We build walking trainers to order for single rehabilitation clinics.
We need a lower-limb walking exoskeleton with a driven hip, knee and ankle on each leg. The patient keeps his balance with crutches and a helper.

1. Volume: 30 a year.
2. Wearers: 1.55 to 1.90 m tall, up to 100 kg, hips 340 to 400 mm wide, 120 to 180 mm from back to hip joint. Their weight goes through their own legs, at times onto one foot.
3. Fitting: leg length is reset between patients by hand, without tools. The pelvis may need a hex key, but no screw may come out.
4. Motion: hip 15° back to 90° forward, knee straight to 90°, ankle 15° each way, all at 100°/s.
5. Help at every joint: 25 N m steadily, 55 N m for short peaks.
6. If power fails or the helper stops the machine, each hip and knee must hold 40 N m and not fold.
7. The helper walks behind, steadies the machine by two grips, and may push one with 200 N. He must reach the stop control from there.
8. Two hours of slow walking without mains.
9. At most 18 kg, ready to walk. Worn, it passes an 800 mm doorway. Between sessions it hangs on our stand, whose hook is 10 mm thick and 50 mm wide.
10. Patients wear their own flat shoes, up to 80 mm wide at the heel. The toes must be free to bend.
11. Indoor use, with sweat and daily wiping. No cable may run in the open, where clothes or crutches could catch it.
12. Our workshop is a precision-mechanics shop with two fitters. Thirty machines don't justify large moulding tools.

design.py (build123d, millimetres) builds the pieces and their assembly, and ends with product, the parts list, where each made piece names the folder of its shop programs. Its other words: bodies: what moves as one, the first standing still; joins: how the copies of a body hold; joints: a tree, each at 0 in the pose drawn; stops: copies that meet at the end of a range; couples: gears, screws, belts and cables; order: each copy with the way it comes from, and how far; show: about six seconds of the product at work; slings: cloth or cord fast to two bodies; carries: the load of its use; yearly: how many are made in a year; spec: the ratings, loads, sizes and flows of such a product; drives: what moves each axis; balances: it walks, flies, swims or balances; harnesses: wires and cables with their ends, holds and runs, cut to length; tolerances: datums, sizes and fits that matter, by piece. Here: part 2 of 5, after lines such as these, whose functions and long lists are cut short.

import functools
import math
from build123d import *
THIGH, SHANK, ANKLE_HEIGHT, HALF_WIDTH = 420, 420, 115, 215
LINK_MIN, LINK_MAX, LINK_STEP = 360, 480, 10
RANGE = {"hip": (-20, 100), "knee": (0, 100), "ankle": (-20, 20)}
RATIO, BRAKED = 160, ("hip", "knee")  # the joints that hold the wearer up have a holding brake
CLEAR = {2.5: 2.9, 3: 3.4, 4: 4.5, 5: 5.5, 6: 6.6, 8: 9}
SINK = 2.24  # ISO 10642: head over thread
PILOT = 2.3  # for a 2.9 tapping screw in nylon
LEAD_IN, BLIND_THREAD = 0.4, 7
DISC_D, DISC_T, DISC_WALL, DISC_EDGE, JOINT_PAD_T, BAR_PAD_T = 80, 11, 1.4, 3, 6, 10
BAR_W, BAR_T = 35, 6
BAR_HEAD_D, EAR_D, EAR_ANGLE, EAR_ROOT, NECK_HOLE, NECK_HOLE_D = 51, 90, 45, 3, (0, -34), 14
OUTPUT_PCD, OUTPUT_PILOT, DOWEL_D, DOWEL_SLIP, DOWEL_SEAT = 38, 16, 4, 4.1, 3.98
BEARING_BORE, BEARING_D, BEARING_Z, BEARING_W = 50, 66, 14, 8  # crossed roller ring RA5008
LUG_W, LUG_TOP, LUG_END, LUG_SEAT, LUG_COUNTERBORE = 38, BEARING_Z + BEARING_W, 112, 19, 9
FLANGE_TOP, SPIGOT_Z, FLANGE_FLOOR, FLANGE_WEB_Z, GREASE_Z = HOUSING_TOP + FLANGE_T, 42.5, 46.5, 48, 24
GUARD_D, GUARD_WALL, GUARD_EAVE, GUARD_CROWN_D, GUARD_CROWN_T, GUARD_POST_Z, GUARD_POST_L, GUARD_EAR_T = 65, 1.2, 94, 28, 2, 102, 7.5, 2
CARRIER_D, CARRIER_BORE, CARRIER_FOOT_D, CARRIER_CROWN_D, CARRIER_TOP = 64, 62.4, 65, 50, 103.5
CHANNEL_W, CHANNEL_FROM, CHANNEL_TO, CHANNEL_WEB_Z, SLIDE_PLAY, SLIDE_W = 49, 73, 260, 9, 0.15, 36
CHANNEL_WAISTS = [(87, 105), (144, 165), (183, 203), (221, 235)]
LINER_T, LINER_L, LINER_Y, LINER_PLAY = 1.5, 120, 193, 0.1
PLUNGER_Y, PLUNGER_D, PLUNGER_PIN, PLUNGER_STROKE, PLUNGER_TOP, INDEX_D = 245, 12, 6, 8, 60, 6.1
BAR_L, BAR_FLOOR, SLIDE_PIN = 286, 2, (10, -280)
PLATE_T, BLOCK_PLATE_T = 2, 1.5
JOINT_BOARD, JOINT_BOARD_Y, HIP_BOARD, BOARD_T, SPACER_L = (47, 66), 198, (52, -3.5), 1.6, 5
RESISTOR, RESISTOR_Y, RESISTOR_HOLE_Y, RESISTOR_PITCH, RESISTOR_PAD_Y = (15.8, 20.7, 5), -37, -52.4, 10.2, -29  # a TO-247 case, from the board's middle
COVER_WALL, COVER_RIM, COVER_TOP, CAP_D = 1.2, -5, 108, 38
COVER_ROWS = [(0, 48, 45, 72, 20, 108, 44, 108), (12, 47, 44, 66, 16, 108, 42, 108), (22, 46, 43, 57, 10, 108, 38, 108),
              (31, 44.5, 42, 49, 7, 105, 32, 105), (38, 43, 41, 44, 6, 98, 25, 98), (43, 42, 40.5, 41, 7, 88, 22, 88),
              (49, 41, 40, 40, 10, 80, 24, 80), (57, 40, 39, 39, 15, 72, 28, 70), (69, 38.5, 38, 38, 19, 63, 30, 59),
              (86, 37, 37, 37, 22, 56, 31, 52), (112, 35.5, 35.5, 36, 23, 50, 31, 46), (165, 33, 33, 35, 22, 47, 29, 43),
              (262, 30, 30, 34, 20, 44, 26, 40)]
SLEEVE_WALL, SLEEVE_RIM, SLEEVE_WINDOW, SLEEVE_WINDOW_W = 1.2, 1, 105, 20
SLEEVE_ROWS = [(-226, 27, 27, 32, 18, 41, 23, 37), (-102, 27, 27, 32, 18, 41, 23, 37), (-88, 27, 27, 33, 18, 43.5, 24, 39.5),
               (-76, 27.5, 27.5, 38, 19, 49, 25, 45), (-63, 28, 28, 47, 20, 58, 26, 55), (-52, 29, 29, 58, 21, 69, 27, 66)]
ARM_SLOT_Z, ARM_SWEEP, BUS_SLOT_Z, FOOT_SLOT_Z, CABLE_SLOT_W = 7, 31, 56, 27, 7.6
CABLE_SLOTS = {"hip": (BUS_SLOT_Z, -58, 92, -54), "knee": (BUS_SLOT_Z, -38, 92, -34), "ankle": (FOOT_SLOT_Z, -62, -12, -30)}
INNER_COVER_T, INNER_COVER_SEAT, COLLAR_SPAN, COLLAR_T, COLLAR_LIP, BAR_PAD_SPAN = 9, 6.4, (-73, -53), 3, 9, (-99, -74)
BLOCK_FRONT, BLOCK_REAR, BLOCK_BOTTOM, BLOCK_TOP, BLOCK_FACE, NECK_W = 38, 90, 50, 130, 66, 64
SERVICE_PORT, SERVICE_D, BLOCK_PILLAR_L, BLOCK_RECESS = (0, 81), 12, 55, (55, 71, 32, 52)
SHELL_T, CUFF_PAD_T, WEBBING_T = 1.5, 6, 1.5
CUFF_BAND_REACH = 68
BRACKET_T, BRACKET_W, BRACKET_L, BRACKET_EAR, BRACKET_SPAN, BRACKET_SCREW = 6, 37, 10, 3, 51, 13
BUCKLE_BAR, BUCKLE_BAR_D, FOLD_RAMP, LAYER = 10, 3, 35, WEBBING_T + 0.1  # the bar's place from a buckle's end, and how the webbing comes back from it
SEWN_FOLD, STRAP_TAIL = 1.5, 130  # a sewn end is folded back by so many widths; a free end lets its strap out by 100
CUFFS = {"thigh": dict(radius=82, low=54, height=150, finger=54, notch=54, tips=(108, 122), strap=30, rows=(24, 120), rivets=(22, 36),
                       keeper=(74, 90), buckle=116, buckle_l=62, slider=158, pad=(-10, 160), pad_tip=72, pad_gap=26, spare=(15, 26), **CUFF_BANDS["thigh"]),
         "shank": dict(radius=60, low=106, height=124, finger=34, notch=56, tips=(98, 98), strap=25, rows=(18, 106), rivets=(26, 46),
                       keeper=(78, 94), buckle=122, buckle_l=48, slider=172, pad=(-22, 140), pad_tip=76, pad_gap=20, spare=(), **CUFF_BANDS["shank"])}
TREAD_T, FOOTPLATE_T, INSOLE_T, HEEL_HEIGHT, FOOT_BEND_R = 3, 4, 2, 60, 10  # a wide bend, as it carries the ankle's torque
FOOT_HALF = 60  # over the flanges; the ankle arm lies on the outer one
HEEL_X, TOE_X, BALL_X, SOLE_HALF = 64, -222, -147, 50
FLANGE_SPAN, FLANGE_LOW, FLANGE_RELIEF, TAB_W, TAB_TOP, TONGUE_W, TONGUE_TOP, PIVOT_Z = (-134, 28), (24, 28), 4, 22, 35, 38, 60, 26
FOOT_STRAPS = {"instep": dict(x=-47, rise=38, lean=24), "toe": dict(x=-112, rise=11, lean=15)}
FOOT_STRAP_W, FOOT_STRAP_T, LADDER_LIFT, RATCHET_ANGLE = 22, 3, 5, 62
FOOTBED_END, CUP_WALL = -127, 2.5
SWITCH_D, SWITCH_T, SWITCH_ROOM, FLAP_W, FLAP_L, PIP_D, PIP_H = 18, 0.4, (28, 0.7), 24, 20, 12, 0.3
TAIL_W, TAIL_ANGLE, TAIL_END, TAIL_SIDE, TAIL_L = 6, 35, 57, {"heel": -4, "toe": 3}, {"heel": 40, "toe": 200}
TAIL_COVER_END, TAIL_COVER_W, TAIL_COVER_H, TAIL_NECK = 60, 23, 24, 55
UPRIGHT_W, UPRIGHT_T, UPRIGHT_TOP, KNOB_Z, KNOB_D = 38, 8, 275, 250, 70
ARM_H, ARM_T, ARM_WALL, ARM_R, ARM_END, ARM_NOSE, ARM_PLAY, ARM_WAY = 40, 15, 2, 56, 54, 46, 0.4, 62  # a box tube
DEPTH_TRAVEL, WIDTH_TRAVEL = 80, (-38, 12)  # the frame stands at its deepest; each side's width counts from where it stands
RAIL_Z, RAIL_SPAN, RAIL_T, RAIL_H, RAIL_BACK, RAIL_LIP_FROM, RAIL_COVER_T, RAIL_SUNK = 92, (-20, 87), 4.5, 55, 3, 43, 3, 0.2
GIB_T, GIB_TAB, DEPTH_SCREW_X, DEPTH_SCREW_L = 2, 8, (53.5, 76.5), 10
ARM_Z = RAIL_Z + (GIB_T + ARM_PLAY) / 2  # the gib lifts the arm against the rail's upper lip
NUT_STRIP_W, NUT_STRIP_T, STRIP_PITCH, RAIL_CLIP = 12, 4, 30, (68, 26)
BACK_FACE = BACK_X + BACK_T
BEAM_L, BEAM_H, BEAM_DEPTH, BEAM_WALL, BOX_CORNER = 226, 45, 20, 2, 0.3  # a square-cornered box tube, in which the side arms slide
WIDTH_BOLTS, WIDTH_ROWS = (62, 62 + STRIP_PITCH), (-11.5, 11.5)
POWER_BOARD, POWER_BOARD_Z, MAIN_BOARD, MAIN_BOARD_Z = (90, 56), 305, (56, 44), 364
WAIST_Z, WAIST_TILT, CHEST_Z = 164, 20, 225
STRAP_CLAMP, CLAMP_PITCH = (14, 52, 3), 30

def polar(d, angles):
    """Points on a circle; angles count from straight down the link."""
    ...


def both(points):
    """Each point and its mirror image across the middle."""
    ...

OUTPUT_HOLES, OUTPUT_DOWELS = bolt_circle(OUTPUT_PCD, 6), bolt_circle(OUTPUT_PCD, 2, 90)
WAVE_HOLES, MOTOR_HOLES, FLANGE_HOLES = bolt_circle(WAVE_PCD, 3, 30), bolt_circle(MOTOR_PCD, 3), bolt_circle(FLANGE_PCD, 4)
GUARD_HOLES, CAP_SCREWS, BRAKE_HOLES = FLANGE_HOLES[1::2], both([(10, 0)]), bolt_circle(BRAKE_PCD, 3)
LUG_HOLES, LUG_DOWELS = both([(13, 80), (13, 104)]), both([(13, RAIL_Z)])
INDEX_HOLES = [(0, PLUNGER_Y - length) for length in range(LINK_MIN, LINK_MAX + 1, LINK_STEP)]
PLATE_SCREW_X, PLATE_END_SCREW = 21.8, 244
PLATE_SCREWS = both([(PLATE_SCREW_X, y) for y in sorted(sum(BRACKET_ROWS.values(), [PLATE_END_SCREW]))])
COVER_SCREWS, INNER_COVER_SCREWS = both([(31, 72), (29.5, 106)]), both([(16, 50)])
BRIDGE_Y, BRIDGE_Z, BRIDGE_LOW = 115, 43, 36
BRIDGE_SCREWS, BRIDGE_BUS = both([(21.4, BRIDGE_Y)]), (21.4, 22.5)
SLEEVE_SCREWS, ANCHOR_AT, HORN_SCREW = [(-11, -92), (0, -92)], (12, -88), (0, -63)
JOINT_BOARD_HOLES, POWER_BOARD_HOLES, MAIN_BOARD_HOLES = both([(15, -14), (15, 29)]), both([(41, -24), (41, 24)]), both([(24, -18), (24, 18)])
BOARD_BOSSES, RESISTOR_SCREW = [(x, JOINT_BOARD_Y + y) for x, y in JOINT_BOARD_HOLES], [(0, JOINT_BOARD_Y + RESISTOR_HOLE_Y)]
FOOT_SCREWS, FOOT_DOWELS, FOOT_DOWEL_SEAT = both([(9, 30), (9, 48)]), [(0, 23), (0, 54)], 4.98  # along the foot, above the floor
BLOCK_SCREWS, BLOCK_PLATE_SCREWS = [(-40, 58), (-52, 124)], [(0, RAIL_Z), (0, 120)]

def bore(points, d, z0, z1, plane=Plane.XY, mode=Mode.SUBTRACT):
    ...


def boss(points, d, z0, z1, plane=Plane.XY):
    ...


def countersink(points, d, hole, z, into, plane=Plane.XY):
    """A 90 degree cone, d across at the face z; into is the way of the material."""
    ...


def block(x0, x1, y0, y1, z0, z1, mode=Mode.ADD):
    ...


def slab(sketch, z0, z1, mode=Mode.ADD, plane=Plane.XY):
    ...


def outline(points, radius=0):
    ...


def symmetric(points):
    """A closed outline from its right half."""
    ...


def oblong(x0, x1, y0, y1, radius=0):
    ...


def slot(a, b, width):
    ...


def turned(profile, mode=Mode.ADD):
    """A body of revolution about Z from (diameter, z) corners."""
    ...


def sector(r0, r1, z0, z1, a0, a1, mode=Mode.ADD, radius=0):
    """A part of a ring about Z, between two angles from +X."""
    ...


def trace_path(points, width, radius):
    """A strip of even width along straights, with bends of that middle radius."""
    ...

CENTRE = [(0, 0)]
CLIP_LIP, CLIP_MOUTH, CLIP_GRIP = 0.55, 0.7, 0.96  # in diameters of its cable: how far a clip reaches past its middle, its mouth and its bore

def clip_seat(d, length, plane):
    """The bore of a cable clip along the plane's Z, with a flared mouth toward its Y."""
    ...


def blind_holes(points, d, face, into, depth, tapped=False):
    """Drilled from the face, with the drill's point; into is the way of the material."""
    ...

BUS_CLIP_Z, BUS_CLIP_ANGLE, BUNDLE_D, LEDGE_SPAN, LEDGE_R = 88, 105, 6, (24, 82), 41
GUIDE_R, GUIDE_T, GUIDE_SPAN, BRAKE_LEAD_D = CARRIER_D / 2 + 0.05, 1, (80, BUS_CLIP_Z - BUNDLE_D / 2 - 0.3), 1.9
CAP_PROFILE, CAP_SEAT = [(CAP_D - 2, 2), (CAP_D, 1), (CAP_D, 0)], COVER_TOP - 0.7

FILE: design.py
# ================================================================ links
def arm_outline(length):
    """The bar and its head, with an ear on each side that meets the stop squarely."""
    with BuildSketch() as sketch:
        add(outline([(0, 0), *polar(2 * EAR_D, (-EAR_ANGLE, EAR_ANGLE))]))
        Circle(EAR_D / 2, mode=Mode.INTERSECT)
        Circle(BAR_HEAD_D / 2)
        add(oblong(-BAR_W / 2, BAR_W / 2, -length, 0, 3))
        fillet([v for v in sketch.vertices() if math.hypot(v.X, v.Y) < BAR_HEAD_D / 2 + 0.01 and v.Y < -1], EAR_ROOT)
        fillet([v for v in sketch.vertices() if abs(abs(v.X) - BAR_W / 2) < 0.01 and v.Y > -EAR_D / 2], 6.5)
    return sketch.sketch


def output_face():
    bore(CENTRE, OUTPUT_PILOT, 0, BAR_T)
    countersink(CENTRE, OUTPUT_PILOT + 1.2, OUTPUT_PILOT, BAR_T, -1)
    bore(OUTPUT_HOLES, CLEAR[5], 0, BAR_T)
    bore(OUTPUT_DOWELS, DOWEL_SLIP, 0, BAR_T)
    bore([NECK_HOLE], NECK_HOLE_D, 0, BAR_T)


def bar_pockets():
    """Only in the end that never leaves the channel; the stretch that is bent and twisted stays solid."""
    return [slot((x, -246), (x, 15 - BAR_L), 9) for x in (-10.5, 10.5)]


def make_link_bar():
    with BuildPart() as part:
        slab(arm_outline(BAR_L), 0, BAR_T)
        output_face()
        for pocket in bar_pockets():
            slab(pocket, BAR_FLOOR, BAR_T, Mode.SUBTRACT)
        bore(INDEX_HOLES, INDEX_D, 0, BAR_T)
        countersink(INDEX_HOLES, INDEX_D + 2 * LEAD_IN, INDEX_D, BAR_T, -1)
        bore([SLIDE_PIN], DOWEL_SEAT, 0, BAR_T)
        bore([*SLEEVE_SCREWS, ANCHOR_AT, HORN_SCREW], CLEAR[3], 0, BAR_T)
    return part.part


ANKLE_ARM_L = 98
ANKLE_ARM_HOLES, ANKLE_ARM_DOWELS = ([(x, z - ANKLE_HEIGHT) for x, z in holes] for holes in (FOOT_SCREWS, FOOT_DOWELS))


def make_ankle_arm():
    with BuildPart() as part:
        slab(arm_outline(ANKLE_ARM_L), 0, BAR_T)
        output_face()
        bore(ANKLE_ARM_HOLES, 5, 0, BAR_T)
        bore(ANKLE_ARM_DOWELS, FOOT_DOWEL_SEAT, 0, BAR_T)
    return part.part


def channel_outline():
    """Its walls are thinned between the screws."""
    with BuildSketch() as sketch:
        add(oblong(-CHANNEL_W / 2, CHANNEL_W / 2, CHANNEL_FROM, CHANNEL_TO, 2))
        for s in (-1, 1):
            for span in CHANNEL_WAISTS:
                add(slot(*((s * (PLATE_SCREW_X + 7), y) for y in span), 14), mode=Mode.SUBTRACT)
    return sketch.sketch


def channel_pads():
    """What stands above the web: the seat of the lug, the board's bosses and the plunger's boss."""
    with BuildSketch() as sketch:
        add(oblong(-CHANNEL_W / 2 + 5, CHANNEL_W / 2 - 5, CHANNEL_FROM + 1, LUG_END - 1, 5))
        with Locations(BOARD_BOSSES):
            Circle(3.2)
        with Locations((0, PLUNGER_Y)):
            Circle(9.5)
    return sketch.sketch


LINER_SEAT, RELIEF_D = BAR_W / 2 + LINER_PLAY + LINER_T, 4
LINER_RELIEFS = both([(LINER_SEAT - 0.6, LINER_Y + s * (LINER_L - RELIEF_D + 0.4) / 2) for s in (-1, 1)])  # they give the liners square ends to bear on


def liner_pocket():
    return oblong(-LINER_SEAT, LINER_SEAT, LINER_Y - LINER_L / 2, LINER_Y + LINER_L / 2, 3.5)


def channel_windows():
    """The web stays whole under the brake resistor."""
    resistor = JOINT_BOARD_Y + RESISTOR_Y
    return [oblong(-11, 11, LUG_END + 10, resistor - RESISTOR[1] - 2, 6), oblong(-11, 11, resistor + 2, BOARD_BOSSES[-1][1], 6), slot((0, CHANNEL_FROM + 12), (0, LUG_END - 11), 14)]


def make_link_channel():
    with BuildPart() as part:
        slab(channel_outline(), -SLIDE_PLAY, CHANNEL_WEB_Z)
        slab(channel_pads(), CHANNEL_WEB_Z, BEARING_Z)
        block(-SLIDE_W / 2, SLIDE_W / 2, CHANNEL_FROM, CHANNEL_TO, -1, BAR_T + SLIDE_PLAY, Mode.SUBTRACT)
        slab(liner_pocket(), -1, BAR_T + SLIDE_PLAY, Mode.SUBTRACT)
        bore(LINER_RELIEFS, RELIEF_D, -1, BAR_T + SLIDE_PLAY)
        for window in channel_windows():
            slab(window, 0, BEARING_Z, Mode.SUBTRACT)
        bore(LUG_HOLES, 5, BAR_T, BEARING_Z)
        bore(LUG_DOWELS, DOWEL_SEAT, BAR_T, BEARING_Z)
        bore(BOARD_BOSSES + PLATE_SCREWS + RESISTOR_SCREW, 3, -1, BEARING_Z)
        bore(BRIDGE_SCREWS, CLEAR[3], -1, CHANNEL_WEB_Z)
        bore([(0, PLUNGER_Y)], PLUNGER_D, BAR_T, BEARING_Z)  # M12 x 1.5 for the index plunger
    return part.part


def make_slide_liner():
    with BuildPart() as part:
        block(-BAR_T / 2, BAR_T / 2, -LINER_L / 2, LINER_L / 2, 0, LINER_T)
    return part.part


def make_channel_plate():
    """Closes the channel and the cover on the wearer's side; its slot ends the slide's travel."""
    with BuildPart() as part:
        slab(outline(symmetric([(30, 44), (37, 54), (35, 76), (32, 126), (27, CHANNEL_TO)]), 3), 0, PLATE_T)
        x, y = SLIDE_PIN
        slab(slot((x, LINK_MIN + y + 0.5), (x, LINK_MAX + y - 0.5), DOWEL_D + 1), 0, PLATE_T, Mode.SUBTRACT)
        slab(oblong(-14, 3, 132, 194, 6), 0, PLATE_T, Mode.SUBTRACT)  # under the cuff
        bore(PLATE_SCREWS + COVER_SCREWS + BRIDGE_SCREWS, CLEAR[3], 0, PLATE_T)
        bore(INNER_COVER_SCREWS, PILOT, 0, PLATE_T)
    return part.part


ANCHOR_Z, GUIDE_CLIPS, HORN_R, HORN_Z, HORN_ANGLE, HORN_SLANT, HORN_DIP = 30, (20, 80), 54, 54.5, 8, 42, 10


def horn_clip(flexion):
    """The clip that leads the bus slantwise through the barrel's slot: Z runs along the bus, outward, and Y out of its mouth."""
    return Rot(0, 0, -flexion * HORN_ANGLE) * Pos(0, -HORN_R, HORN_Z) * Rot(0, 0, flexion * HORN_SLANT) * Rot(HORN_DIP, 0, 0) * Plane.XZ.location


def make_cable_anchor():
    """Its horn carries the bus along the barrel's slot. Its guide leads it straight into the telescope, so that it rolls and doesn't buckle."""
    x, y = ANCHOR_AT
    with BuildPart() as part:
        lip = CLIP_LIP * BUNDLE_D
        block(x - 4.2, x + 4.2, y - 4, y + 4, BAR_T, ANCHOR_Z - 3.5)
        block(x - 3, x + 3, y - GUIDE_CLIPS[1], y, ANCHOR_Z - 7.5, ANCHOR_Z - 3.5)
        for along in GUIDE_CLIPS:
            block(x - 4.2, x + 4.2, y - along - 4, y - along + 4, ANCHOR_Z - 7.5, ANCHOR_Z + lip)
            clip_seat(BUNDLE_D, 8, Plane(Pos(x, y - along, ANCHOR_Z) * Plane.XZ.location))
        for a, b in ((ANCHOR_AT, HORN_SCREW), (HORN_SCREW, (0, -HORN_R - 1))):
            slab(slot(a, b, 5), BAR_T, BAR_T + 3)
        boss([HORN_SCREW], 7, BAR_T, BAR_T + 12)
        block(-3.5, 3.5, -HORN_R - 2, 2 - HORN_R, BAR_T, HORN_Z - 5)
        block(-8, 8, -HORN_R - 2, 2 - HORN_R, HORN_Z - 8, HORN_Z - 4.4)
        for flexion in (-1, 1):
            with Locations(horn_clip(flexion)):
                block(-4.2, 4.2, -6, lip, -2.5, 2.5)
            clip_seat(BUNDLE_D, 5, Plane(horn_clip(flexion)))
        bore([ANCHOR_AT, HORN_SCREW], PILOT, BAR_T, BAR_T + 11)
    return part.part


# Each lead's clip on the bridge: across, height and diameter
LEAD_SEATS = {"torque": (-21, BRIDGE_LOW, 2.2), "angle": (-17, BRIDGE_LOW, 1.9), "halls": (-13, BRIDGE_LOW, 2.5), "brake": (-9, BRIDGE_LOW, BRAKE_LEAD_D),
              "motor": (0, BRIDGE_Z, 4), "foot": (6, BRIDGE_Z, 2.8)}


def make_wire_bridge():
    """Carries the joint's leads over the loop of the bus that rolls under it."""
    with BuildPart() as part:
        span = (BRIDGE_Y - 2.9, BRIDGE_Y + 2.9)
        slab(oblong(-31, 31, -9, BRIDGE_Z, 10), -span[1], -span[0], plane=Plane.XZ)
        slab(oblong(-28.5, 28.5, -9, BRIDGE_Z - 3.2, 8), -span[1], -span[0], Mode.SUBTRACT, Plane.XZ)
        block(-32, 32, *span, -9, CHANNEL_WEB_Z, Mode.SUBTRACT)
        for x, z, d in LEAD_SEATS.values():
            block(x - d / 2 - 1.2, x + d / 2 + 1.2, *span, BRIDGE_Z - 2, z + CLIP_LIP * (d if z == BRIDGE_Z else -d))
        x, z = BRIDGE_BUS
        block(x - 4.2, 30, *span, CHANNEL_WEB_Z, z + CLIP_LIP * BUNDLE_D)  # its feet
        block(3 - x, -30, *span, CHANNEL_WEB_Z, CHANNEL_WEB_Z + 9)
        for x, z, d in [(*BRIDGE_BUS, BUNDLE_D), *LEAD_SEATS.values()]:
            clip_seat(d, 6, Plane((x, BRIDGE_Y, z), x_dir=(1, 0, 0), z_dir=(0, 1 if z == BRIDGE_LOW else -1, 0)))
        bore(BRIDGE_SCREWS, PILOT, CHANNEL_WEB_Z, CHANNEL_WEB_Z + 9)
    return part.part


CLIP_FLOOR, CLIP_FOAM = 1.6, 1  # the foot lead's clip has a foam tape, for the housing's round face


def make_cable_clip(d, foam=0):
    with BuildPart() as part:
        half, middle = d / 2 + 0.9, foam + CLIP_FLOOR + d / 2
        block(-half - 1.5, half + 1.5, -4, 4, 0, foam + 1)
        block(-half, half, -3, 3, foam + 1, middle + CLIP_LIP * d)
        clip_seat(d, 8, Plane(Pos(0, 0, middle) * Plane.XZ.location))
    return part.part

def make_index_plunger():
    with BuildPart() as part:
        boss(CENTRE, PLUNGER_D, BAR_T + 0.5, PLUNGER_TOP - 12)
        with BuildSketch(Plane.XY.offset(BEARING_Z)):
            RegularPolygon(7.5, 6, major_radius=False)
        extrude(amount=5)
        bore(CENTRE, PLUNGER_PIN + 0.06, 0, PLUNGER_TOP)
    return part.part


def make_plunger_lever():
    with BuildPart() as part:
        low = PLUNGER_TOP - 12
        turned([(0, 0.3), (PLUNGER_PIN - 1, 0.3), (PLUNGER_PIN, 0.8), (PLUNGER_PIN, low), (18, low), (18, PLUNGER_TOP - 1.5), (15, PLUNGER_TOP), (9, PLUNGER_TOP),
                (9, PLUNGER_TOP - 1), (0, PLUNGER_TOP - 1)])
        slab(outline([(6, low + 2), (42, low + 11), (42, low + 18), (6, low + 10)], 2), -4, 4, plane=Plane.XZ)
    return part.part


def circuit_board(size, holes, pegs=()):
    with BuildPart() as part:
        block(-size[0] / 2, size[0] / 2, -size[1] / 2, size[1] / 2, 0, BOARD_T)
        bore(holes, 3.2, 0, BOARD_T)
        if pegs:
            bore(pegs, 3, 0, BOARD_T)
    return part.part


def make_joint_board():
    return circuit_board(JOINT_BOARD, JOINT_BOARD_HOLES, [(x, -28.4) for x in (-16.7, -11.9, 0, 11.9, 16.7)])  # pegs of the Micro-Fit sockets


def make_power_board():
    return circuit_board(POWER_BOARD, POWER_BOARD_HOLES)


def make_main_board():
    return circuit_board(MAIN_BOARD, MAIN_BOARD_HOLES)


# ================================================================ covers
def even(rows, count):
    """Rows at even steps, on curves through the given ones that never overshoot them."""
    steps = [math.hypot(b[0] - a[0], b[5] - a[5]) ** 0.6 for a, b in zip(rows, rows[1:])]
    rates = [[(v - u) / h for u, v in zip(a, b)] for a, b, h in zip(rows, rows[1:], steps)]
    slopes = [rates[0], *([2 * p * q / (p + q) if p * q > 0 else 0 for p, q in zip(a, b)] for a, b in zip(rates, rates[1:])), rates[-1]]
    out = []
    for i in range(count):
        s, k = i * sum(steps) / (count - 1), 0
        while k < len(steps) - 1 and s > steps[k]:
            s, k = s - steps[k], k + 1
        t, h = s / steps[k], steps[k]
        out.append([(1 + 2 * t) * (1 - t) ** 2 * a + t * (1 - t) ** 2 * h * p + t * t * (3 - 2 * t) * b + t * t * (t - 1) * h * q
                    for a, b, p, q in zip(rows[k], rows[k + 1], slopes[k], slopes[k + 1])])
    return out


def inside(rows, wall):
    """The rows of the room behind a wall."""
    out = []
    for k, (y, half, waist, shoulder, crown, top, cx, cz) in enumerate(rows):
        a, b = rows[max(k - 1, 0)], rows[min(k + 1, len(rows) - 1)]
        slope = math.atan2(b[5] - a[5], b[0] - a[0])
        along, down = (wall * math.sin(slope), wall * math.cos(slope)) if 0 < k < len(rows) - 1 else (0, wall / math.cos(slope))
        out.append((y + along, half - wall, waist - wall, shoulder - 0.4 * down, crown - 0.4 * wall, top - down, cx - 0.9 * wall, cz - (down if cz == top else 0.8 * down)))
    return out


def cover_section(row, rim, half_only=False):
    y, half, waist, shoulder, crown, top, cx, cz = row
    with BuildSketch(Plane.XZ.offset(-y)) as sketch:
        with BuildLine():
            for s in (1,) if half_only else (1, -1):
                Line((s * half, rim), (s * waist, shoulder))
                Bezier((s * waist, shoulder), (s * cx, cz), (s * crown, top))
            if half_only:
                Polyline((crown, top), (0, top), (0, rim), (half, rim))
            else:
                Line((crown, top), (-crown, top))
                Line((-half, rim), (half, rim))
        make_face()
    return sketch.sketch


@functools.cache
def long_cover_body(wall):
    """Half a barrel below the axis, and the tapering arm that grows out of it."""
    rows = inside(COVER_ROWS, wall)
    with BuildPart() as part:
        loft([cover_section(row, COVER_RIM) for row in even(rows, 26)])
        revolve(Rot(0, 0, 180) * cover_section(rows[0], COVER_RIM, True), Axis.Z, 180)
    return part.part


DOME_SEAT, DOME_FOOT_T = {joint: CARRIER_TOP if joint in BRAKED else GUARD_POST_Z for joint in RANGE}, 2


def cap_seat(joint):
    boss(CENTRE, CAP_D + 3, CAP_SEAT - 1.5, CAP_SEAT - 0.2)
    boss(CAP_SCREWS, 10, DOME_SEAT[joint], CAP_SEAT - 1)
    bore(CENTRE, CAP_D + 0.6, CAP_SEAT, COVER_TOP + 1)
    bore(CAP_SCREWS, 6.4, DOME_SEAT[joint] + DOME_FOOT_T, COVER_TOP)
    bore(CAP_SCREWS, CLEAR[3], DOME_SEAT[joint], COVER_TOP)


def swept(flexion, a, b):
    """Two angles from below toward flexion, as a sector's ends; flexion is the sign of X that the joint bends to."""
    return sorted(flexion * angle - 90 for angle in (a, b))


def barrel_openings(joint, flexion):
    """The slots that the output arm and the cable sweep."""
    (low, high), (z, first, last, slit) = RANGE[joint], CABLE_SLOTS[joint]
    sector(40, 62, COVER_RIM - 1, ARM_SLOT_Z, *swept(flexion, low - ARM_SWEEP, high + ARM_SWEEP), Mode.SUBTRACT)
    sector(40, 62, z - CABLE_SLOT_W / 2, z + CABLE_SLOT_W / 2, *swept(flexion, first, last), Mode.SUBTRACT)
    with Locations(Rot(0, 0, flexion * slit)):
        block(-BUNDLE_D / 2, BUNDLE_D / 2, -62, -40, 0, z, Mode.SUBTRACT)
    if z == BUS_SLOT_Z:  # an eye drops over the flange's lowest screw and steadies the wall beside the slit
        x, y = FLANGE_HOLES[0]
        slab(oblong(x - 4.6, x + 4.6, y - 7.3, y + 4.6, 1), FLANGE_TOP + 0.3, FLANGE_TOP + 2.3)
        bore([(x, y)], 6.4, FLANGE_TOP, FLANGE_TOP + 3)


@functools.cache
def long_cover(joint):
    with BuildPart() as part:
        add(long_cover_body(0))
        add(long_cover_body(COVER_WALL), mode=Mode.SUBTRACT)
        for x, y in COVER_SCREWS:
            slab(slot((x, y), (x + math.copysign(2.8, x), y), 7), -SLIDE_PLAY, 12)
        bore(COVER_SCREWS, PILOT, -1, 10)
        cap_seat(joint)
        slab(outline([(-60, -9), (46, -9), (40, 0.5), (-60, 0.5)]), -60, 60, Mode.SUBTRACT, Plane.YZ)  # set back round the disc
        barrel_openings(joint, -1 if joint == "knee" else 1)
        slab(slot((0, PLUNGER_Y), (0, PLUNGER_Y + 30), SLEEVE_WINDOW_W), 30, 60, Mode.SUBTRACT)
    return part.part


def mirrored(piece, plane):
    with BuildPart() as part:
        mirror(piece, plane)
    return part.part


def make_right_knee_cover():
    return long_cover("knee")


def make_left_knee_cover():
    return mirrored(make_right_knee_cover(), Plane.YZ)


def make_knee_inner_cover():
    """Closes the right knee's barrel on the wearer's side."""
    radius, (y, half, *_), (low, high) = COVER_ROWS[0][1], COVER_ROWS[4], RANGE["knee"]
    with BuildSketch() as plan:
        with BuildLine():
            ThreePointArc((-radius, 0), (0, -radius), (radius, 0))
            for s in (-1, 1):
                TangentArc((s * radius, 0), (s * half, y + 1.6), tangent=(0, 1))
            Line((-half, y + 1.6), (half, y + 1.6))
        make_face()
    with BuildPart() as part:
        slab(plan.sketch, -INNER_COVER_T, 0.2)
        fillet(part.edges().group_by(Axis.Z)[0].filter_by(GeomType.CIRCLE), 5)
        offset(amount=-COVER_WALL, openings=part.faces().sort_by(Axis.Z)[-1])
        sector(40, 62, -0.6, 1, *swept(-1, low - ARM_SWEEP, high + ARM_SWEEP), Mode.SUBTRACT)
        bore(CENTRE, EAR_D + 2, -0.6, 1)
        sector(radius - 0.5, radius + 0.8, -3.6, -1.6, 180, 360, radius=0.4)  # a bead at the seam
        with BuildSketch() as tabs:
            for x, screw in INNER_COVER_SCREWS:
                add(slot((x, y), (x, screw), 9) & oblong(-half, half, y + 0.5, screw + 9))
        slab(tabs.sketch, -INNER_COVER_T, -SLIDE_PLAY - PLATE_T)
        bore(INNER_COVER_SCREWS, CLEAR[3], -INNER_COVER_T, 0)
        bore(INNER_COVER_SCREWS, 6.4, -INNER_COVER_T, -INNER_COVER_SEAT)
    return part.part


def make_right_ankle_cover():
    return long_cover("ankle")


def make_left_ankle_cover():
    return mirrored(make_right_ankle_cover(), Plane.YZ)


@functools.cache
def make_right_hip_cover():
    with BuildPart() as part:
        for wall, mode in ((0, Mode.ADD), (COVER_WALL, Mode.SUBTRACT)):
            revolve(Rot(0, 0, 90) * cover_section(inside(COVER_ROWS, wall)[0], COVER_RIM, True), Axis.Z, mode=mode)
            slab(oblong(wall - NECK_W / 2, NECK_W / 2 - wall, -20, BLOCK_FACE - wall, 8 - wall), 0, -BLOCK_BOTTOM + 0.4, mode, Plane.XZ)
        block(-60, 60, -60, 60, -30, 0.5, Mode.SUBTRACT)
        cap_seat("hip")
        barrel_openings("hip", 1)
    return part.part


def make_left_hip_cover():
    return mirrored(make_right_hip_cover(), Plane.YZ)


def make_link_sleeve():
    """Rides on the bar, flares up to the barrel above and slides inside the long cover."""
    with BuildPart() as room:
        loft([cover_section(row, SLEEVE_RIM - 1) for row in even(inside(SLEEVE_ROWS, SLEEVE_WALL), 16)])
        slab(slot(*SLEEVE_SCREWS, 7), BAR_T, 60, Mode.SUBTRACT)
    with BuildPart() as part:
        loft([cover_section(row, SLEEVE_RIM) for row in even(SLEEVE_ROWS, 16)])
        add(room.part, mode=Mode.SUBTRACT)
        bore(SLEEVE_SCREWS, PILOT, BAR_T, BAR_T + 10)
        slab(oblong(-SLEEVE_WINDOW_W / 2, SLEEVE_WINDOW_W / 2, -LINK_MAX, -SLEEVE_WINDOW, 2), 30, 60, Mode.SUBTRACT)
    return part.part


def make_sleeve_collar():
    """Closes the mouth of the shank's sleeve round the bar."""
    (low, top), half = COLLAR_SPAN, SLEEVE_ROWS[-2][1]
    with BuildPart() as part:
        slab(oblong(-half, half, low, top, 2), -COLLAR_T, SLEEVE_RIM - 0.4)
        slab(oblong(-half, half, -COLLAR_LIP, 0, 4), -top, 2 - top, plane=Plane.XZ)
        block(-BAR_W / 2 - 0.3, BAR_W / 2 + 0.3, low, top, 0, SLEEVE_RIM, Mode.SUBTRACT)
        bore([HORN_SCREW], CLEAR[3], -COLLAR_T, 0)
    return part.part


def block_outline(inset=0):
    corners = [(BLOCK_FRONT, BLOCK_BOTTOM), (BLOCK_FRONT, BLOCK_TOP - 20), (BLOCK_FRONT - 14, BLOCK_TOP), (-BLOCK_REAR, BLOCK_TOP), (-BLOCK_REAR, BLOCK_BOTTOM)]
    with BuildSketch() as sketch:
        add(outline(corners, 4))
        if inset:
            offset(amount=-inset)
    return sketch.sketch


@functools.cache
def make_right_hip_block_cover():
    with BuildPart() as outer:
        slab(block_outline(), BAR_T, BLOCK_FACE)
        fillet(outer.edges().group_by(Axis.Z)[-1], 3.5)
    with BuildPart() as part:
        add(outer.part)
        slab(block_outline(COVER_WALL), BAR_T, BLOCK_FACE - COVER_WALL, Mode.SUBTRACT)
        inner = NECK_W / 2 - COVER_WALL
        block(-inner, inner, BLOCK_BOTTOM - 1, BLOCK_BOTTOM + 3, 0, BLOCK_FACE - 4, Mode.SUBTRACT)  # to the barrel
        block(-UPRIGHT_W / 2 - 0.5, UPRIGHT_W / 2 + 0.5, BLOCK_TOP - 3, BLOCK_TOP + 1, 0, BEARING_Z + 0.5, Mode.SUBTRACT)  # the upright
        block(-BLOCK_REAR - 1, -BLOCK_REAR + 3, ARM_Z - ARM_WAY / 2, ARM_Z + ARM_WAY / 2, 0, 54, Mode.SUBTRACT)  # side arm and cable
        bore([(-x, LUG_TOP + z) for x, z in DEPTH_SCREWS], 5, -BLOCK_BOTTOM - 3, -BLOCK_BOTTOM, Plane.XZ)  # for the key that sets the depth
        low, top, near, far = BLOCK_RECESS
        slab(oblong(low - COVER_WALL, top + COVER_WALL, near - COVER_WALL, far + COVER_WALL, 3), BLOCK_FRONT - 2 - COVER_WALL, BLOCK_FRONT - 1, plane=Plane.YZ)
        slab(oblong(*BLOCK_RECESS, 2), BLOCK_FRONT - 2, BLOCK_FRONT, Mode.SUBTRACT, Plane.YZ)
        boss(BLOCK_SCREWS, 10, BAR_T + BLOCK_PILLAR_L, BLOCK_FACE - 1)
        bore(BLOCK_SCREWS, CLEAR[4], BAR_T, BLOCK_FACE)
        boss([SERVICE_PORT], 23, BLOCK_FACE - 5, BLOCK_FACE - 1)
        bore([SERVICE_PORT], 20, BLOCK_FACE - 3, BLOCK_FACE)
        bore([SERVICE_PORT], SERVICE_D, BLOCK_FACE - 5, BLOCK_FACE)
    return part.part


def make_left_hip_block_cover():
    return mirrored(make_right_hip_block_cover(), Plane.YZ)


def make_hip_block_plate():
    with BuildPart() as part:
        slab(block_outline(), 0, BLOCK_PLATE_T)
        bore(BLOCK_SCREWS + BLOCK_PLATE_SCREWS, CLEAR[4], 0, BLOCK_PLATE_T)
        slab(oblong(6 - BLOCK_REAR, -14, BLOCK_BOTTOM + 17, BLOCK_TOP - 17, 8), 0, BLOCK_PLATE_T, Mode.SUBTRACT)  # under the pad
    return part.part


def make_service_plug():
    with BuildPart() as part:
        turned([(0, -2.5), (SERVICE_D - 1, -2.5), (SERVICE_D, -2), (SERVICE_D, 0), (14, 0), (14, 1.5), (11, 3), (0, 3)])
        hex_socket(5, 3, 3)
    return part.part


# ================================================================ cuffs: Z is the leg's axis, +X points to the link
def radial_edges(part, angle):
    return [e for e in part.edges().filter_by(GeomType.LINE) if abs(e.tangent_at().Z) < 0.01 and abs(math.degrees(math.atan2(e.center().Y, e.center().X))) > angle]


def radial_holes(c, angles, d, heights=(0,)):
    """Holes toward the leg's axis, before and behind the link."""
    with Locations([Rot(0, 0, s * angle) for angle in angles for s in (-1, 1)]):
        bore([(0, z) for z in heights], d, c["radius"] - 2, c["radius"] + 16, Plane.YZ)


def strap_seat(c):
    """The radius outside the band, on which straps and bracket lie."""
    return c["radius"] + SHELL_T + c["band_t"]


def bracket_angle(c):
    return math.degrees(math.asin(BRACKET_SCREW / strap_seat(c)))


def cuff_shell(c):
    r, h = c["radius"], c["height"]
    with BuildPart() as part:
        sector(r, r + SHELL_T, 0, h, -max(c["tips"]), max(c["tips"]))
        for s in (-1, 1):  # the notches between the fingers
            slab(oblong(0, s * 2 * r, c["finger"], h - c["finger"], 20), -r / 2, r + 4, Mode.SUBTRACT, Plane.YZ.rotated((0, 0, s * c["notch"])))
        if c["tips"][0] < c["tips"][1]:  # the lower finger is the shorter
            sector(r - 1, r + 3, -1, h / 2, c["tips"][0], 360 - c["tips"][0], Mode.SUBTRACT)
        fillet(radial_edges(part, 90), 5)
        for z, tip in zip((c["finger"] / 2, h - c["finger"] / 2), c["tips"]):  # a slot in each finger's tip
            for a in (tip - 7, 4 - tip):
                sector(r - 1, r + 3, z - c["finger"] / 2 + 9, z + c["finger"] / 2 - 9, a, a + 3, Mode.SUBTRACT)
        for back in c["spare"]:  # spare holes behind the upper finger's slot
            radial_holes(c, [c["tips"][1] - back], 3, [h - c["finger"] / 2])
        radial_holes(c, c["rivets"], 4.2, c["rows"])
        radial_holes(c, [bracket_angle(c)], 8.4, c["rows"])  # the heads of the bracket's screws pass, and bear on the band
    return part.part


def cuff_band(c):
    """The metal band that takes the drive's force from a strap to its bracket."""
    r, root, tip, (start, end) = strap_seat(c), c["band_w"] / 2, c["band_tip"] / 2, c["taper"]
    run = r * math.sin(math.radians(end - start) / 2)
    waste = [(-run, root), (run, tip), (r, tip), (r, 2 * root)]
    with BuildPart() as part:
        sector(r - c["band_t"], r, -root, root, -CUFF_BAND_REACH, CUFF_BAND_REACH)
        for s in (-1, 1):
            for up in (-1, 1):
                slab(outline([(s * y, up * z) for y, z in waste]), 0, 2 * r, Mode.SUBTRACT, Plane.YZ.rotated((0, 0, s * (start + end) / 2)))
        radial_holes(c, c["rivets"], 4.2)
        radial_holes(c, [bracket_angle(c)], CLEAR[4])
    return part.part


def cuff_pad(c):
    r, middle = c["radius"], c["height"] / 2
    with BuildPart() as part:
        sector(r - CUFF_PAD_T, r, *c["pad"], -c["pad_tip"], c["pad_tip"])
        fillet(radial_edges(part, 1), 18)
        sector(r - 8, r + 1, middle - c["pad_gap"] / 2, middle + c["pad_gap"] / 2, c["notch"] + 3, 357 - c["notch"], Mode.SUBTRACT)
        fillet([e for e in radial_edges(part, 1) if abs(e.center().Z - middle) < c["pad_gap"]], 7)
    return part.part


def bar_angle(c):
    """From the middle of a cuff's buckle to where a strap leaves the leg's curve for the bar."""
    return math.degrees((c["buckle_l"] / 2 - BUCKLE_BAR + FOLD_REACH + 2) / (strap_seat(c) + WEBBING_T / 2 + FOLD_R))


def cuff_strap_plan(c, long):
    """The short strap runs from the front rivets to the buckle and is sewn round its bar.
    The long one runs from the rear rivets round the leg and through the ladder lock; its tail goes back through the clip."""
    r, s = strap_seat(c) + WEBBING_T / 2, -1 if long else 1
    start = c["rivets"][0] - math.degrees(8 / c["radius"])
    out = Vector(1, 0, 0).rotate(Axis.Z, s * start)
    stretches = onward(out * r, Vector(0, 0, s).cross(out), out, [(r, s * c["buckle"] % 360 - bar_angle(c) - start), FOLD_REACH + 2])
    lying = (r + LAYER) * math.radians(c["slider"] - c["buckle"] - bar_angle(c)) + 18
    stretches = doubled(stretches, lying, STRAP_TAIL - lying) if long else doubled(stretches, SEWN_FOLD * c["strap"])
    return dict(stretches=stretches, width=c["strap"], thickness=WEBBING_T, eyes=[(0, r * math.radians(a - start)) for a in c["rivets"]], holes=CENTRE, hole_d=4.2)


def cuff_strap(c, long):
    return strip(**cuff_strap_plan(c, long))


def buckle_plan(length, strap):
    """A side-release buckle from above: finger notches with their prongs, and a window round each bar."""
    with BuildSketch() as sketch:
        RectangleRounded(length, strap + 9, 4)
        with Locations([(-length / 10, s * (strap / 2 + 4.5)) for s in (-1, 1)]):
            Ellipse(length / 6, 2.5, mode=Mode.SUBTRACT)
        with Locations((-length / 10, 0)):
            RectangleRounded(length / 5, strap + 7, 2)
        for s in (-1, 1):
            add(oblong(s * (length / 2 - BUCKLE_BAR - 4), s * (length / 2 - 3), -strap / 2 - 0.3, strap / 2 + 0.3), mode=Mode.SUBTRACT)
    return sketch.sketch


def cuff_buckle(c):
    r, length, w = strap_seat(c), c["buckle_l"], c["strap"]
    with BuildPart() as part:
        end = math.degrees(length / 2 / r)
        sector(r + 0.2, r + 6, -w, w, -60, 60)
        sector(r + 1, r + 11, -w / 2 - 3, w / 2 + 3, -0.62 * end, 0.36 * end, radius=2.5)
        slab(buckle_plan(length, w), 0, r + 20, Mode.INTERSECT, Plane.YZ)
        sector(r - 1, r + WEBBING_T + LAYER, -w / 2 - 0.3, w / 2 + 0.3, -60, 60, Mode.SUBTRACT)
        for s in (-1, 1):
            with Locations(Rot(0, 0, s * bar_angle(c))):
                boss([(r + WEBBING_T / 2 + FOLD_R, -s * (FOLD_REACH + 2))], BUCKLE_BAR_D, -w / 2 - 1, w / 2 + 1)
    return part.part


def cuff_slider(c):
    r, w = strap_seat(c), c["strap"]
    with BuildPart() as part:
        sector(r, r + 6, -w, w, -30, 30)
        slab(outline(symmetric([(13, -w / 2 - 9), (10, w / 2 + 12)]), 4), 0, r + 20, Mode.INTERSECT, Plane.YZ)
        sector(r - 1, r + WEBBING_T + LAYER, -w / 2 - 0.3, w / 2 + 0.3, -60, 60, Mode.SUBTRACT)
        bore([(0, w / 2 + 6)], 4, 0, r + 20, Plane.YZ)
    return part.part


def cuff_keeper(c):
    r, half, middle = c["radius"], c["finger"] / 2, sum(c["keeper"]) / 2
    over = strap_seat(c) + WEBBING_T + LAYER
    with BuildPart() as part:
        sector(r - 1, over + 1, -half - 1, half + 1, *c["keeper"], radius=1)
        sector(over, over + 1.6, -half, half, middle - 1, middle + 1)  # its seam
        sector(r, over, -half, half, 0, 180, Mode.SUBTRACT)
    return part.part


def bracket_outline(c):
    r = strap_seat(c)
    back = r + BRACKET_T
    half = [(back, BRACKET_SPAN / 2), (back - BRACKET_EAR, BRACKET_SPAN / 2), (back - BRACKET_EAR, BRACKET_W / 2), (r - 6, BRACKET_W / 2)]
    with BuildSketch() as sketch:
        add(outline([*half, *[(x, -y) for x, y in half[::-1]]], 0.4))
        Circle(r, mode=Mode.SUBTRACT)
    return sketch.sketch


def cuff_bracket(c):
    """A saddle for one band; its ears are screwed through the plate into both walls of the channel."""
    with BuildPart() as part:
        slab(bracket_outline(c), -BRACKET_L / 2, BRACKET_L / 2)
        radial_holes(c, [bracket_angle(c)], 4)
        bore(both([(PLATE_SCREW_X, 0)]), CLEAR[3], c["radius"], c["radius"] + 16, Plane.YZ)
    return part.part


def make_thigh_cuff():
    return cuff_shell(CUFFS["thigh"])


def make_shank_cuff():
    return cuff_shell(CUFFS["shank"])


def make_thigh_cuff_pad():
    return cuff_pad(CUFFS["thigh"])


def make_shank_cuff_pad():
    return cuff_pad(CUFFS["shank"])


def make_thigh_cuff_bracket():
    return cuff_bracket(CUFFS["thigh"])


def make_shank_cuff_bracket():
    return cuff_bracket(CUFFS["shank"])


def make_thigh_cuff_band():
    return cuff_band(CUFFS["thigh"])


def make_shank_cuff_band():
    return cuff_band(CUFFS["shank"])


def make_thigh_strap():
    return cuff_strap(CUFFS["thigh"], True)


def make_shank_strap():
    return cuff_strap(CUFFS["shank"], True)


def make_thigh_buckle_strap():
    return cuff_strap(CUFFS["thigh"], False)


def make_shank_buckle_strap():
    return cuff_strap(CUFFS["shank"], False)


def make_bar_pad():
    with BuildPart() as part:
        slab(oblong(-BAR_W / 2, BAR_W / 2, *BAR_PAD_SPAN, 6), 0, BAR_PAD_T)
    return part.part


# ================================================================ feet: the right one has its ankle drive at +Y
def sole_outline(inset=0):
    half = SOLE_HALF - inset
    with BuildSketch() as sketch:
        with BuildLine():
            heel = HEEL_X - SOLE_HALF
            ThreePointArc((heel, -half), (HEEL_X - inset, 0), (heel, half))
            Line((heel, half), (BALL_X, half))
            for s in (-1, 1):
                flank = JernArc((BALL_X, s * half), (-1, 0), 100 - inset, s * 35)
            toe = flank @ 1
            TangentArc(toe, (toe.X, -toe.Y), tangent=flank % 1)
            Line((heel, -half), (BALL_X, -half))
        make_face()
    return sketch.sketch


def make_tread():
    with BuildPart() as part:
        slab(sole_outline(), 0, TREAD_T)
        rim = sole_outline().wire()
        bore([((rim @ (k / 30 + 0.01)).X, (rim @ (k / 30 + 0.01)).Y) for k in range(30)], 6, 0, TREAD_T)  # notches between the lugs
        for x in range(BALL_X + 12, HEEL_X - SOLE_HALF + 16, 18):  # cross grooves for grip
            slab(slot((x, -32), (x, 32), 6), 0, TREAD_T, Mode.SUBTRACT)
    return part.part


PLATE_TOP = TREAD_T + FOOTPLATE_T
BEND_Y, BEND_TOP = FOOT_HALF - FOOTPLATE_T - FOOT_BEND_R, PLATE_TOP + FOOT_BEND_R
STRAP_PIVOTS = [(s["x"], PIVOT_Z) for s in FOOT_STRAPS.values()]
TAILS = Pos(HEEL_X - SOLE_HALF, 0) * Rot(0, 0, TAIL_ANGLE)  # X runs out along the switches' tails, behind the ankle arm


def switch_seat(name):
    """On the sole's middle line, under the heel or the ball; X runs along the tail to its end in the cover."""
    end, reach = (TAILS * Pos(TAIL_END, TAIL_SIDE[name])).position, SWITCH_D / 2 + TAIL_L[name]
    slant = math.asin(end.Y / reach)
    return Pos(end.X - reach * math.cos(slant), 0) * Rot(0, 0, math.degrees(slant))


def flap(name, play=0):
    """The tongue over or under a switch; its root is toward the arch."""
    x = switch_seat(name).position.X
    return slot((x, 0), (x - math.copysign(2 * FLAP_L, x), 0), FLAP_W + 2 * play)


def flange_span(outer):
    (instep, _), (toe, _) = STRAP_PIVOTS
    return FLANGE_SPAN if outer else (toe - TAB_W / 2, instep + TAB_W / 2)


def footplate_floor():
    """Out to where the bends begin, with a round relief at each end of each flange."""
    with BuildSketch() as sketch:
        add(sole_outline(SOLE_HALF - BEND_Y))
        add(oblong(TOE_X - 10, BALL_X, -FOOT_HALF, FOOT_HALF), mode=Mode.SUBTRACT)
        add(flap("toe"))
        for side in (-1, 1):
            front, rear = flange_span(side > 0)
            add(oblong(front, rear + FLANGE_RELIEF, 0, side * BEND_Y))
            with Locations([(x, side * BEND_Y) for x in (front - FLANGE_RELIEF, rear + FLANGE_RELIEF)]):
                Circle(FLANGE_RELIEF, mode=Mode.SUBTRACT)
        add(TAILS * oblong(0, TAIL_COVER_END, -TAIL_COVER_W / 2, TAIL_COVER_W / 2, 2))  # under the tails' cover
    return sketch.sketch


def footplate_flange(outer, low):
    """The upturned edge seen from the side, down to the height low. It runs on under both strap tabs, and the outer one rises to the tongue for the ankle arm."""
    (front, rear), (instep, _), (toe, _) = flange_span(outer), *STRAP_PIVOTS
    dip, half = FLANGE_LOW[outer], TAB_W / 2
    edge = [(toe - half, TAB_TOP), (toe + half, TAB_TOP), (toe + half + 3, dip), (instep - half - 3, dip), (instep - half, TAB_TOP)]
    if outer:
        edge = [(front, FLANGE_LOW[0]), (toe - half, dip - 3), *edge, (instep + half, TAB_TOP), (-TONGUE_W / 2, TAB_TOP + 10),
                (-TONGUE_W / 2, TONGUE_TOP), (TONGUE_W / 2, TONGUE_TOP), (TONGUE_W / 2, TAB_TOP + 8)]
    with BuildSketch() as sketch:
        add(outline([(front, low - 10), *edge, (rear, TAB_TOP), (rear, low - 10)], 5))
        add(oblong(TOE_X, HEEL_X, low - 20, low), mode=Mode.SUBTRACT)
    return sketch.sketch


@functools.cache
def make_right_footplate():
    flanges = []
    for side in (-1, 1):
        with BuildPart() as flange:
            y, z = FOOT_HALF - FOOTPLATE_T / 2, TREAD_T + FOOTPLATE_T / 2
            slab(trace_path([(side * (BEND_Y - 3), z), (side * y, z), (side * y, TONGUE_TOP + 1)], FOOTPLATE_T, FOOT_BEND_R + FOOTPLATE_T / 2), TOE_X, HEEL_X, plane=Plane.YZ)
            slab(footplate_flange(side > 0, 0), -FOOT_HALF - 1, FOOT_HALF + 1, Mode.INTERSECT, Plane.XZ)
        flanges.append(flange.part)
    with BuildPart() as part:
        slab(footplate_floor(), TREAD_T, PLATE_TOP)
        add(flanges)
        bore(STRAP_PIVOTS, 4, -FOOT_HALF, FOOT_HALF, Plane.XZ)
        bore(FOOT_SCREWS, CLEAR[5], -FOOT_HALF, 0, Plane.XZ)
        bore(FOOT_DOWELS, FOOT_DOWEL_SEAT, -FOOT_HALF, 0, Plane.XZ)
    return part.part


def make_left_footplate():
    return mirrored(make_right_footplate(), Plane.XZ)


def switch_plan(name, d, width):
    """A film switch with its straight tail."""
    with BuildSketch() as sketch:
        Circle(d / 2)
        add(oblong(0, SWITCH_D / 2 + TAIL_L[name], -width / 2, width / 2))
    return switch_seat(name) * sketch.sketch

def make_footbed():
    """The insole with its heel cup. A thin flap lies on each switch and passes the shoe's load to it by a pip; the grooves serve either foot."""
    with BuildPart() as part:
        slab(sole_outline(), PLATE_TOP, HEEL_HEIGHT)
        slab(sole_outline(CUP_WALL), PLATE_TOP + INSOLE_T, HEEL_HEIGHT, Mode.SUBTRACT)
        with BuildSketch(Plane.XZ):
            with BuildLine():
                low = PLATE_TOP + INSOLE_T
                rim = Bezier((-6, low), (24, low), (6, HEEL_HEIGHT - 4), (46, HEEL_HEIGHT + 1))
                Polyline(rim @ 1, (TOE_X - 9, HEEL_HEIGHT + 1), (TOE_X - 9, low), rim @ 0)
            make_face()
        extrude(amount=FOOT_HALF, both=True, mode=Mode.SUBTRACT)
        block(TOE_X - 9, FOOTBED_END, -FOOT_HALF, FOOT_HALF, 0, HEEL_HEIGHT, Mode.SUBTRACT)
        for side in (-1, 1):  # room for the plate's bends
            block(FOOTBED_END, FLANGE_SPAN[1] + 1, side * BEND_Y, side * FOOT_HALF, 0, PLATE_TOP + 1, Mode.SUBTRACT)
        slab(flap("toe"), PLATE_TOP, low)
        root = switch_seat("heel").position.X - FLAP_L
        slab((flap("heel", 1) - flap("heel")) & oblong(root, HEEL_X, -FOOT_HALF, FOOT_HALF), PLATE_TOP, low, Mode.SUBTRACT)
        for name in TAIL_SIDE:
            room = switch_plan(name, SWITCH_ROOM[0], TAIL_W + 2)
            slab(room, PLATE_TOP, PLATE_TOP + SWITCH_ROOM[1], Mode.SUBTRACT)
            slab(room.mirror(Plane.XZ), PLATE_TOP, PLATE_TOP + SWITCH_ROOM[1], Mode.SUBTRACT)
            boss([(switch_seat(name).position.X, 0)], PIP_D, PLATE_TOP + SWITCH_T, low + PIP_H)
    return part.part


def make_toe_pad():
    """With tread and toe insole it makes a toe of rubber, which bends with the shoe. Cross slots soften it."""
    with BuildPart() as part:
        slab(sole_outline() & oblong(TOE_X - 9, BALL_X - 0.5, -FOOT_HALF, FOOT_HALF), 0, FOOTPLATE_T)
        slab(flap("toe", 0.5), 0, FOOTPLATE_T, Mode.SUBTRACT)
        for k, half in enumerate((39, 37, 32, 24)):
            slab(slot((BALL_X - 10 - 14 * k, -half), (BALL_X - 10 - 14 * k, half), 8), 0, FOOTPLATE_T, Mode.SUBTRACT)
    return part.part


def make_toe_insole():
    with BuildPart() as part:
        slab(sole_outline() & oblong(TOE_X - 9, FOOTBED_END - 0.5, -FOOT_HALF, FOOT_HALF), 0, INSOLE_T)
        slab(flap("toe", 1), 0, INSOLE_T, Mode.SUBTRACT)
        for side in (-1, 1):
            block(FLANGE_SPAN[0] - 1, 0, side * BEND_Y, side * FOOT_HALF, 0, INSOLE_T, Mode.SUBTRACT)
    return part.part


def make_tail_cover():
    """Stands over the soldered ends of the tails, is filled with silicone, and grips the lead."""
    half, d = TAIL_COVER_W / 2, LEAD_SEATS["foot"][2]
    with BuildPart() as part:
        slab(outline(symmetric([(half, 0), (half, 12), (4, TAIL_COVER_H)])), SOLE_HALF - 1, TAIL_COVER_END, plane=Plane.YZ)
        slab(outline(symmetric([(half - 1.2, 0), (half - 1.2, 11.7), (4, TAIL_COVER_H - 3)])), SOLE_HALF - 1, TAIL_COVER_END - 1.2, Mode.SUBTRACT, Plane.YZ)
        bore(CENTRE, 2 * SOLE_HALF + 0.6, 0, TAIL_COVER_H)
        bore([(TAIL_NECK, 0)], d, 0, TAIL_COVER_H)
        slab(outline([(SOLE_HALF, -0.6 * d), (TAIL_NECK, -0.33 * d), (TAIL_NECK, 0.33 * d), (SOLE_HALF, 0.6 * d)]), 0, TAIL_COVER_H, Mode.SUBTRACT)
    return part.part


def film_switch(name):
    with BuildPart() as part:
        slab(switch_plan(name, SWITCH_D, TAIL_W), -SWITCH_T / 2, SWITCH_T / 2)
    return part.part


def make_heel_switch():
    return film_switch("heel")


def make_toe_switch():
    return film_switch("toe")


# Foot straps: X across the foot, Y up from the pivots, the arch's centre at the origin.
def strap_leg(side, length):
    slab(slot((-length, 0), (20, 0), FOOT_STRAP_W) & oblong(-200, 0, -50, 50), side * FOOT_HALF, side * (FOOT_HALF + FOOT_STRAP_T), plane=Plane.YZ)
    bore([(-length, 0)], CLEAR[4], -FOOT_HALF - 9, FOOT_HALF + 9, Plane.YZ)


def padded_strap(name):
    with BuildPart() as part:
        sector(FOOT_HALF, FOOT_HALF + FOOT_STRAP_T, -FOOT_STRAP_W / 2, FOOT_STRAP_W / 2, 0, 135)
        sector(FOOT_HALF - 6, FOOT_HALF + 0.5, -20, 20, 25, 155, radius=2.5)
        strap_leg(1, FOOT_STRAPS[name]["rise"])
        for s in (-1, 1):  # a rib along each edge
            sector(FOOT_HALF + 1, FOOT_HALF + FOOT_STRAP_T + 0.6, s * (FOOT_STRAP_W / 2 - 2), s * FOOT_STRAP_W / 2, 0, 34)
        with PolarLocations(0, 3, 1, 30):  # holes that shorten it
            bore(CENTRE, CLEAR[4], FOOT_HALF - 1, FOOT_HALF + FOOT_STRAP_T + 1, Plane.YZ)
    return part.part


def ladder_strap(name):
    with BuildPart() as part:
        r = FOOT_HALF + FOOT_STRAP_T
        sector(FOOT_HALF, r, -FOOT_STRAP_W / 2, FOOT_STRAP_W / 2, 42, 180)
        with BuildSketch(Plane.XY.offset(2 - FOOT_STRAP_W / 2)):
            with PolarLocations(r, 26, 80, 98):
                Polygon((-1.2, -1.2), (0.5, -1.2), (0.5, 2.2), align=None)
        extrude(amount=FOOT_STRAP_W - 4, mode=Mode.SUBTRACT)
        strap_leg(-1, FOOT_STRAPS[name]["rise"] + LADDER_LIFT)
    return part.part


def make_ratchet_buckle():
    """X points out of the strap, Y along it."""
    with BuildPart() as part:
        slab(outline([(0, -20), (14, -22), (24, -8), (22, 18), (0, 20)], 4), -15, 15)
        block(-1, 6.5, -30, 30, -FOOT_STRAP_W / 2, FOOT_STRAP_W / 2, Mode.SUBTRACT)
        for s in (-1, 1):
            block(-2.4, 2, -9, 9, s * FOOT_STRAP_W / 2, s * 15)
        slab(oblong(-9, 14, -11, 11, 7), 14, 30, Mode.SUBTRACT, Plane.YZ)  # the lever's eye
        slab(slot((12, 2), (20, 2), 14), -7, 7)  # release button
    return part.part


# ================================================================ pelvis: side pieces are the right ones
STRAP_CLAMP_HOLES = [(0, s * CLAMP_PITCH / 2) for s in (-1, 1)]
BELT_CLAMPS = [Pos(0, WAIST_Z) * Rot(0, 0, -WAIST_TILT), Pos(0, CHEST_Z)]


def clamp_screws(clamps):
    return [tuple((clamp * Pos(*hole)).position)[:2] for clamp in clamps for hole in STRAP_CLAMP_HOLES]


def make_strap_clamp():
    """Squeezes a belt over its whole width; X runs along the belt."""
    length, width, thickness = STRAP_CLAMP
    with BuildPart() as part:
        slab(oblong(-length / 2, length / 2, -width / 2, width / 2, 4), 0, thickness)
        bore(STRAP_CLAMP_HOLES, CLEAR[4], 0, thickness)
    return part.part


def upright_holes():
    """Tapped holes by their thread; those of the waist belt serve either side."""
    return {5: LUG_HOLES, 4: BLOCK_PLATE_SCREWS + both(clamp_screws(BELT_CLAMPS[:1])) + clamp_screws(BELT_CLAMPS[1:]), 8: [(0, KNOB_Z)]}


def upright_outline():
    return oblong(-UPRIGHT_W / 2, UPRIGHT_W / 2, CHANNEL_FROM, UPRIGHT_TOP, 1)


def upright_flutes():
    """On the wearer's side: one along each edge, and pockets between the tapped holes"""
    return [slot((x, LUG_END + 6), (x, UPRIGHT_TOP - 7), 7.6) for x in (-12.6, 12.6)] + [slot((0, a), (0, b), 11) for a, b in ((131, 139), (189, 199), (221, 229), (263, 267))]


def make_upright():
    with BuildPart() as part:
        slab(upright_outline(), 0, UPRIGHT_T)
        for flute in upright_flutes():
            slab(flute, 0, UPRIGHT_T - BAR_FLOOR, Mode.SUBTRACT)
        for d, holes in upright_holes().items():
            bore(holes, d, 0, UPRIGHT_T)
        bore(LUG_DOWELS, DOWEL_SEAT, 0, UPRIGHT_T)
    return part.part


RAIL_GROOVE, RAIL_TOP = ARM_H + GIB_T + ARM_PLAY, RAIL_T + ARM_T + ARM_PLAY
ARM_Y, ARM_X = HALF_WIDTH + LUG_TOP + (RAIL_T + RAIL_TOP) / 2, BACK_FACE + BEAM_WALL + ARM_T / 2
WIDTH_SLOT = (WIDTH_BOLTS[0] - WIDTH_TRAVEL[1], WIDTH_BOLTS[1] - WIDTH_TRAVEL[0])
ARM_HOLES, STRIP_HOLES = [(y, z) for y in WIDTH_BOLTS for z in WIDTH_ROWS], both([(STRIP_PITCH / 2, 0)])
# The rail and its cover: X runs backward from the hip axis, Y up, and Z outward from the lug.
RAIL_LUG_HOLES, RAIL_DOWELS = [(x, y - RAIL_Z) for x, y in LUG_HOLES], [(x, 0) for x, _ in LUG_DOWELS]
RAIL_STEP, GIB_X, GIB_Y = LUG_W / 2 + 1, sum(DEPTH_SCREW_X) / 2, ARM_PLAY - RAIL_GROOVE / 2
DEPTH_SCREWS = [(x, (RAIL_T + RAIL_TOP) / 2) for x in DEPTH_SCREW_X]
RAIL_COVER_SCREWS = [(x, s * (RAIL_GROOVE + RAIL_H) / 4) for x in (RAIL_LIP_FROM + 4, RAIL_SPAN[1] - 4) for s in (-1, 1)]
RAIL_COVER_TAPPED = [(HIP_BOARD[0] + y, HIP_BOARD[1] + x) for x, y in [*JOINT_BOARD_HOLES, (0, RESISTOR_HOLE_Y)]]


def rail_outline():
    nose, end = RAIL_SPAN
    half = [(nose, ARM_H / 2), (RAIL_STEP + 6, ARM_H / 2), (RAIL_LIP_FROM - 3, RAIL_H / 2), (end, RAIL_H / 2)]
    with BuildSketch() as sketch:
        add(outline([*half, *[(x, -y) for x, y in half[::-1]]]))
        fillet(sketch.vertices().filter_by_position(Axis.X, nose + 1, end - 1), 7)
        fillet([v for v in sketch.vertices() if round(v.X) in RAIL_SPAN], 1)
    return sketch.sketch


def make_hip_rail():
    """Bolted to the hip drive, wholly inside the hip block. The side arm slides between its lips and on over the lug, which sets the depth of the frame."""
    with BuildPart() as part:
        slab(rail_outline(), -RAIL_BACK, RAIL_TOP)
        block(*RAIL_SPAN, -RAIL_GROOVE / 2, RAIL_GROOVE / 2, RAIL_T, RAIL_TOP, Mode.SUBTRACT)
        block(RAIL_SPAN[0], RAIL_LIP_FROM, -RAIL_H, RAIL_H, RAIL_T, RAIL_TOP, Mode.SUBTRACT)
        block(RAIL_SPAN[0], RAIL_STEP, -RAIL_H, RAIL_H, -RAIL_BACK, 0, Mode.SUBTRACT)
        bore(RAIL_LUG_HOLES, CLEAR[5], 0, RAIL_T)
        countersink(RAIL_LUG_HOLES, 5 * SINK + 2 * RAIL_SUNK, CLEAR[5], RAIL_T, -1)
        bore(RAIL_DOWELS, DOWEL_SLIP, 0, RAIL_T)
        blind_holes(RAIL_COVER_SCREWS, 3, RAIL_TOP, -1, BLIND_THREAD, tapped=True)
        bore(DEPTH_SCREWS, 6, -RAIL_H / 2, RAIL_H / 2, Plane.XZ)  # in both lips, so that it serves either side
    return part.part


def make_rail_gib():
    """Spreads the force of two set screws over the side arm. Its tab floats in the rail's cover."""
    half = (RAIL_SPAN[1] - ARM_NOSE) / 2 - 0.5
    with BuildPart() as part:
        slab(outline(symmetric([(half, -ARM_T / 2), (half, ARM_T / 2), (GIB_TAB / 2, ARM_T / 2), (GIB_TAB / 2, ARM_T / 2 + RAIL_COVER_T)]), 0.5), 0, GIB_T)
    return part.part
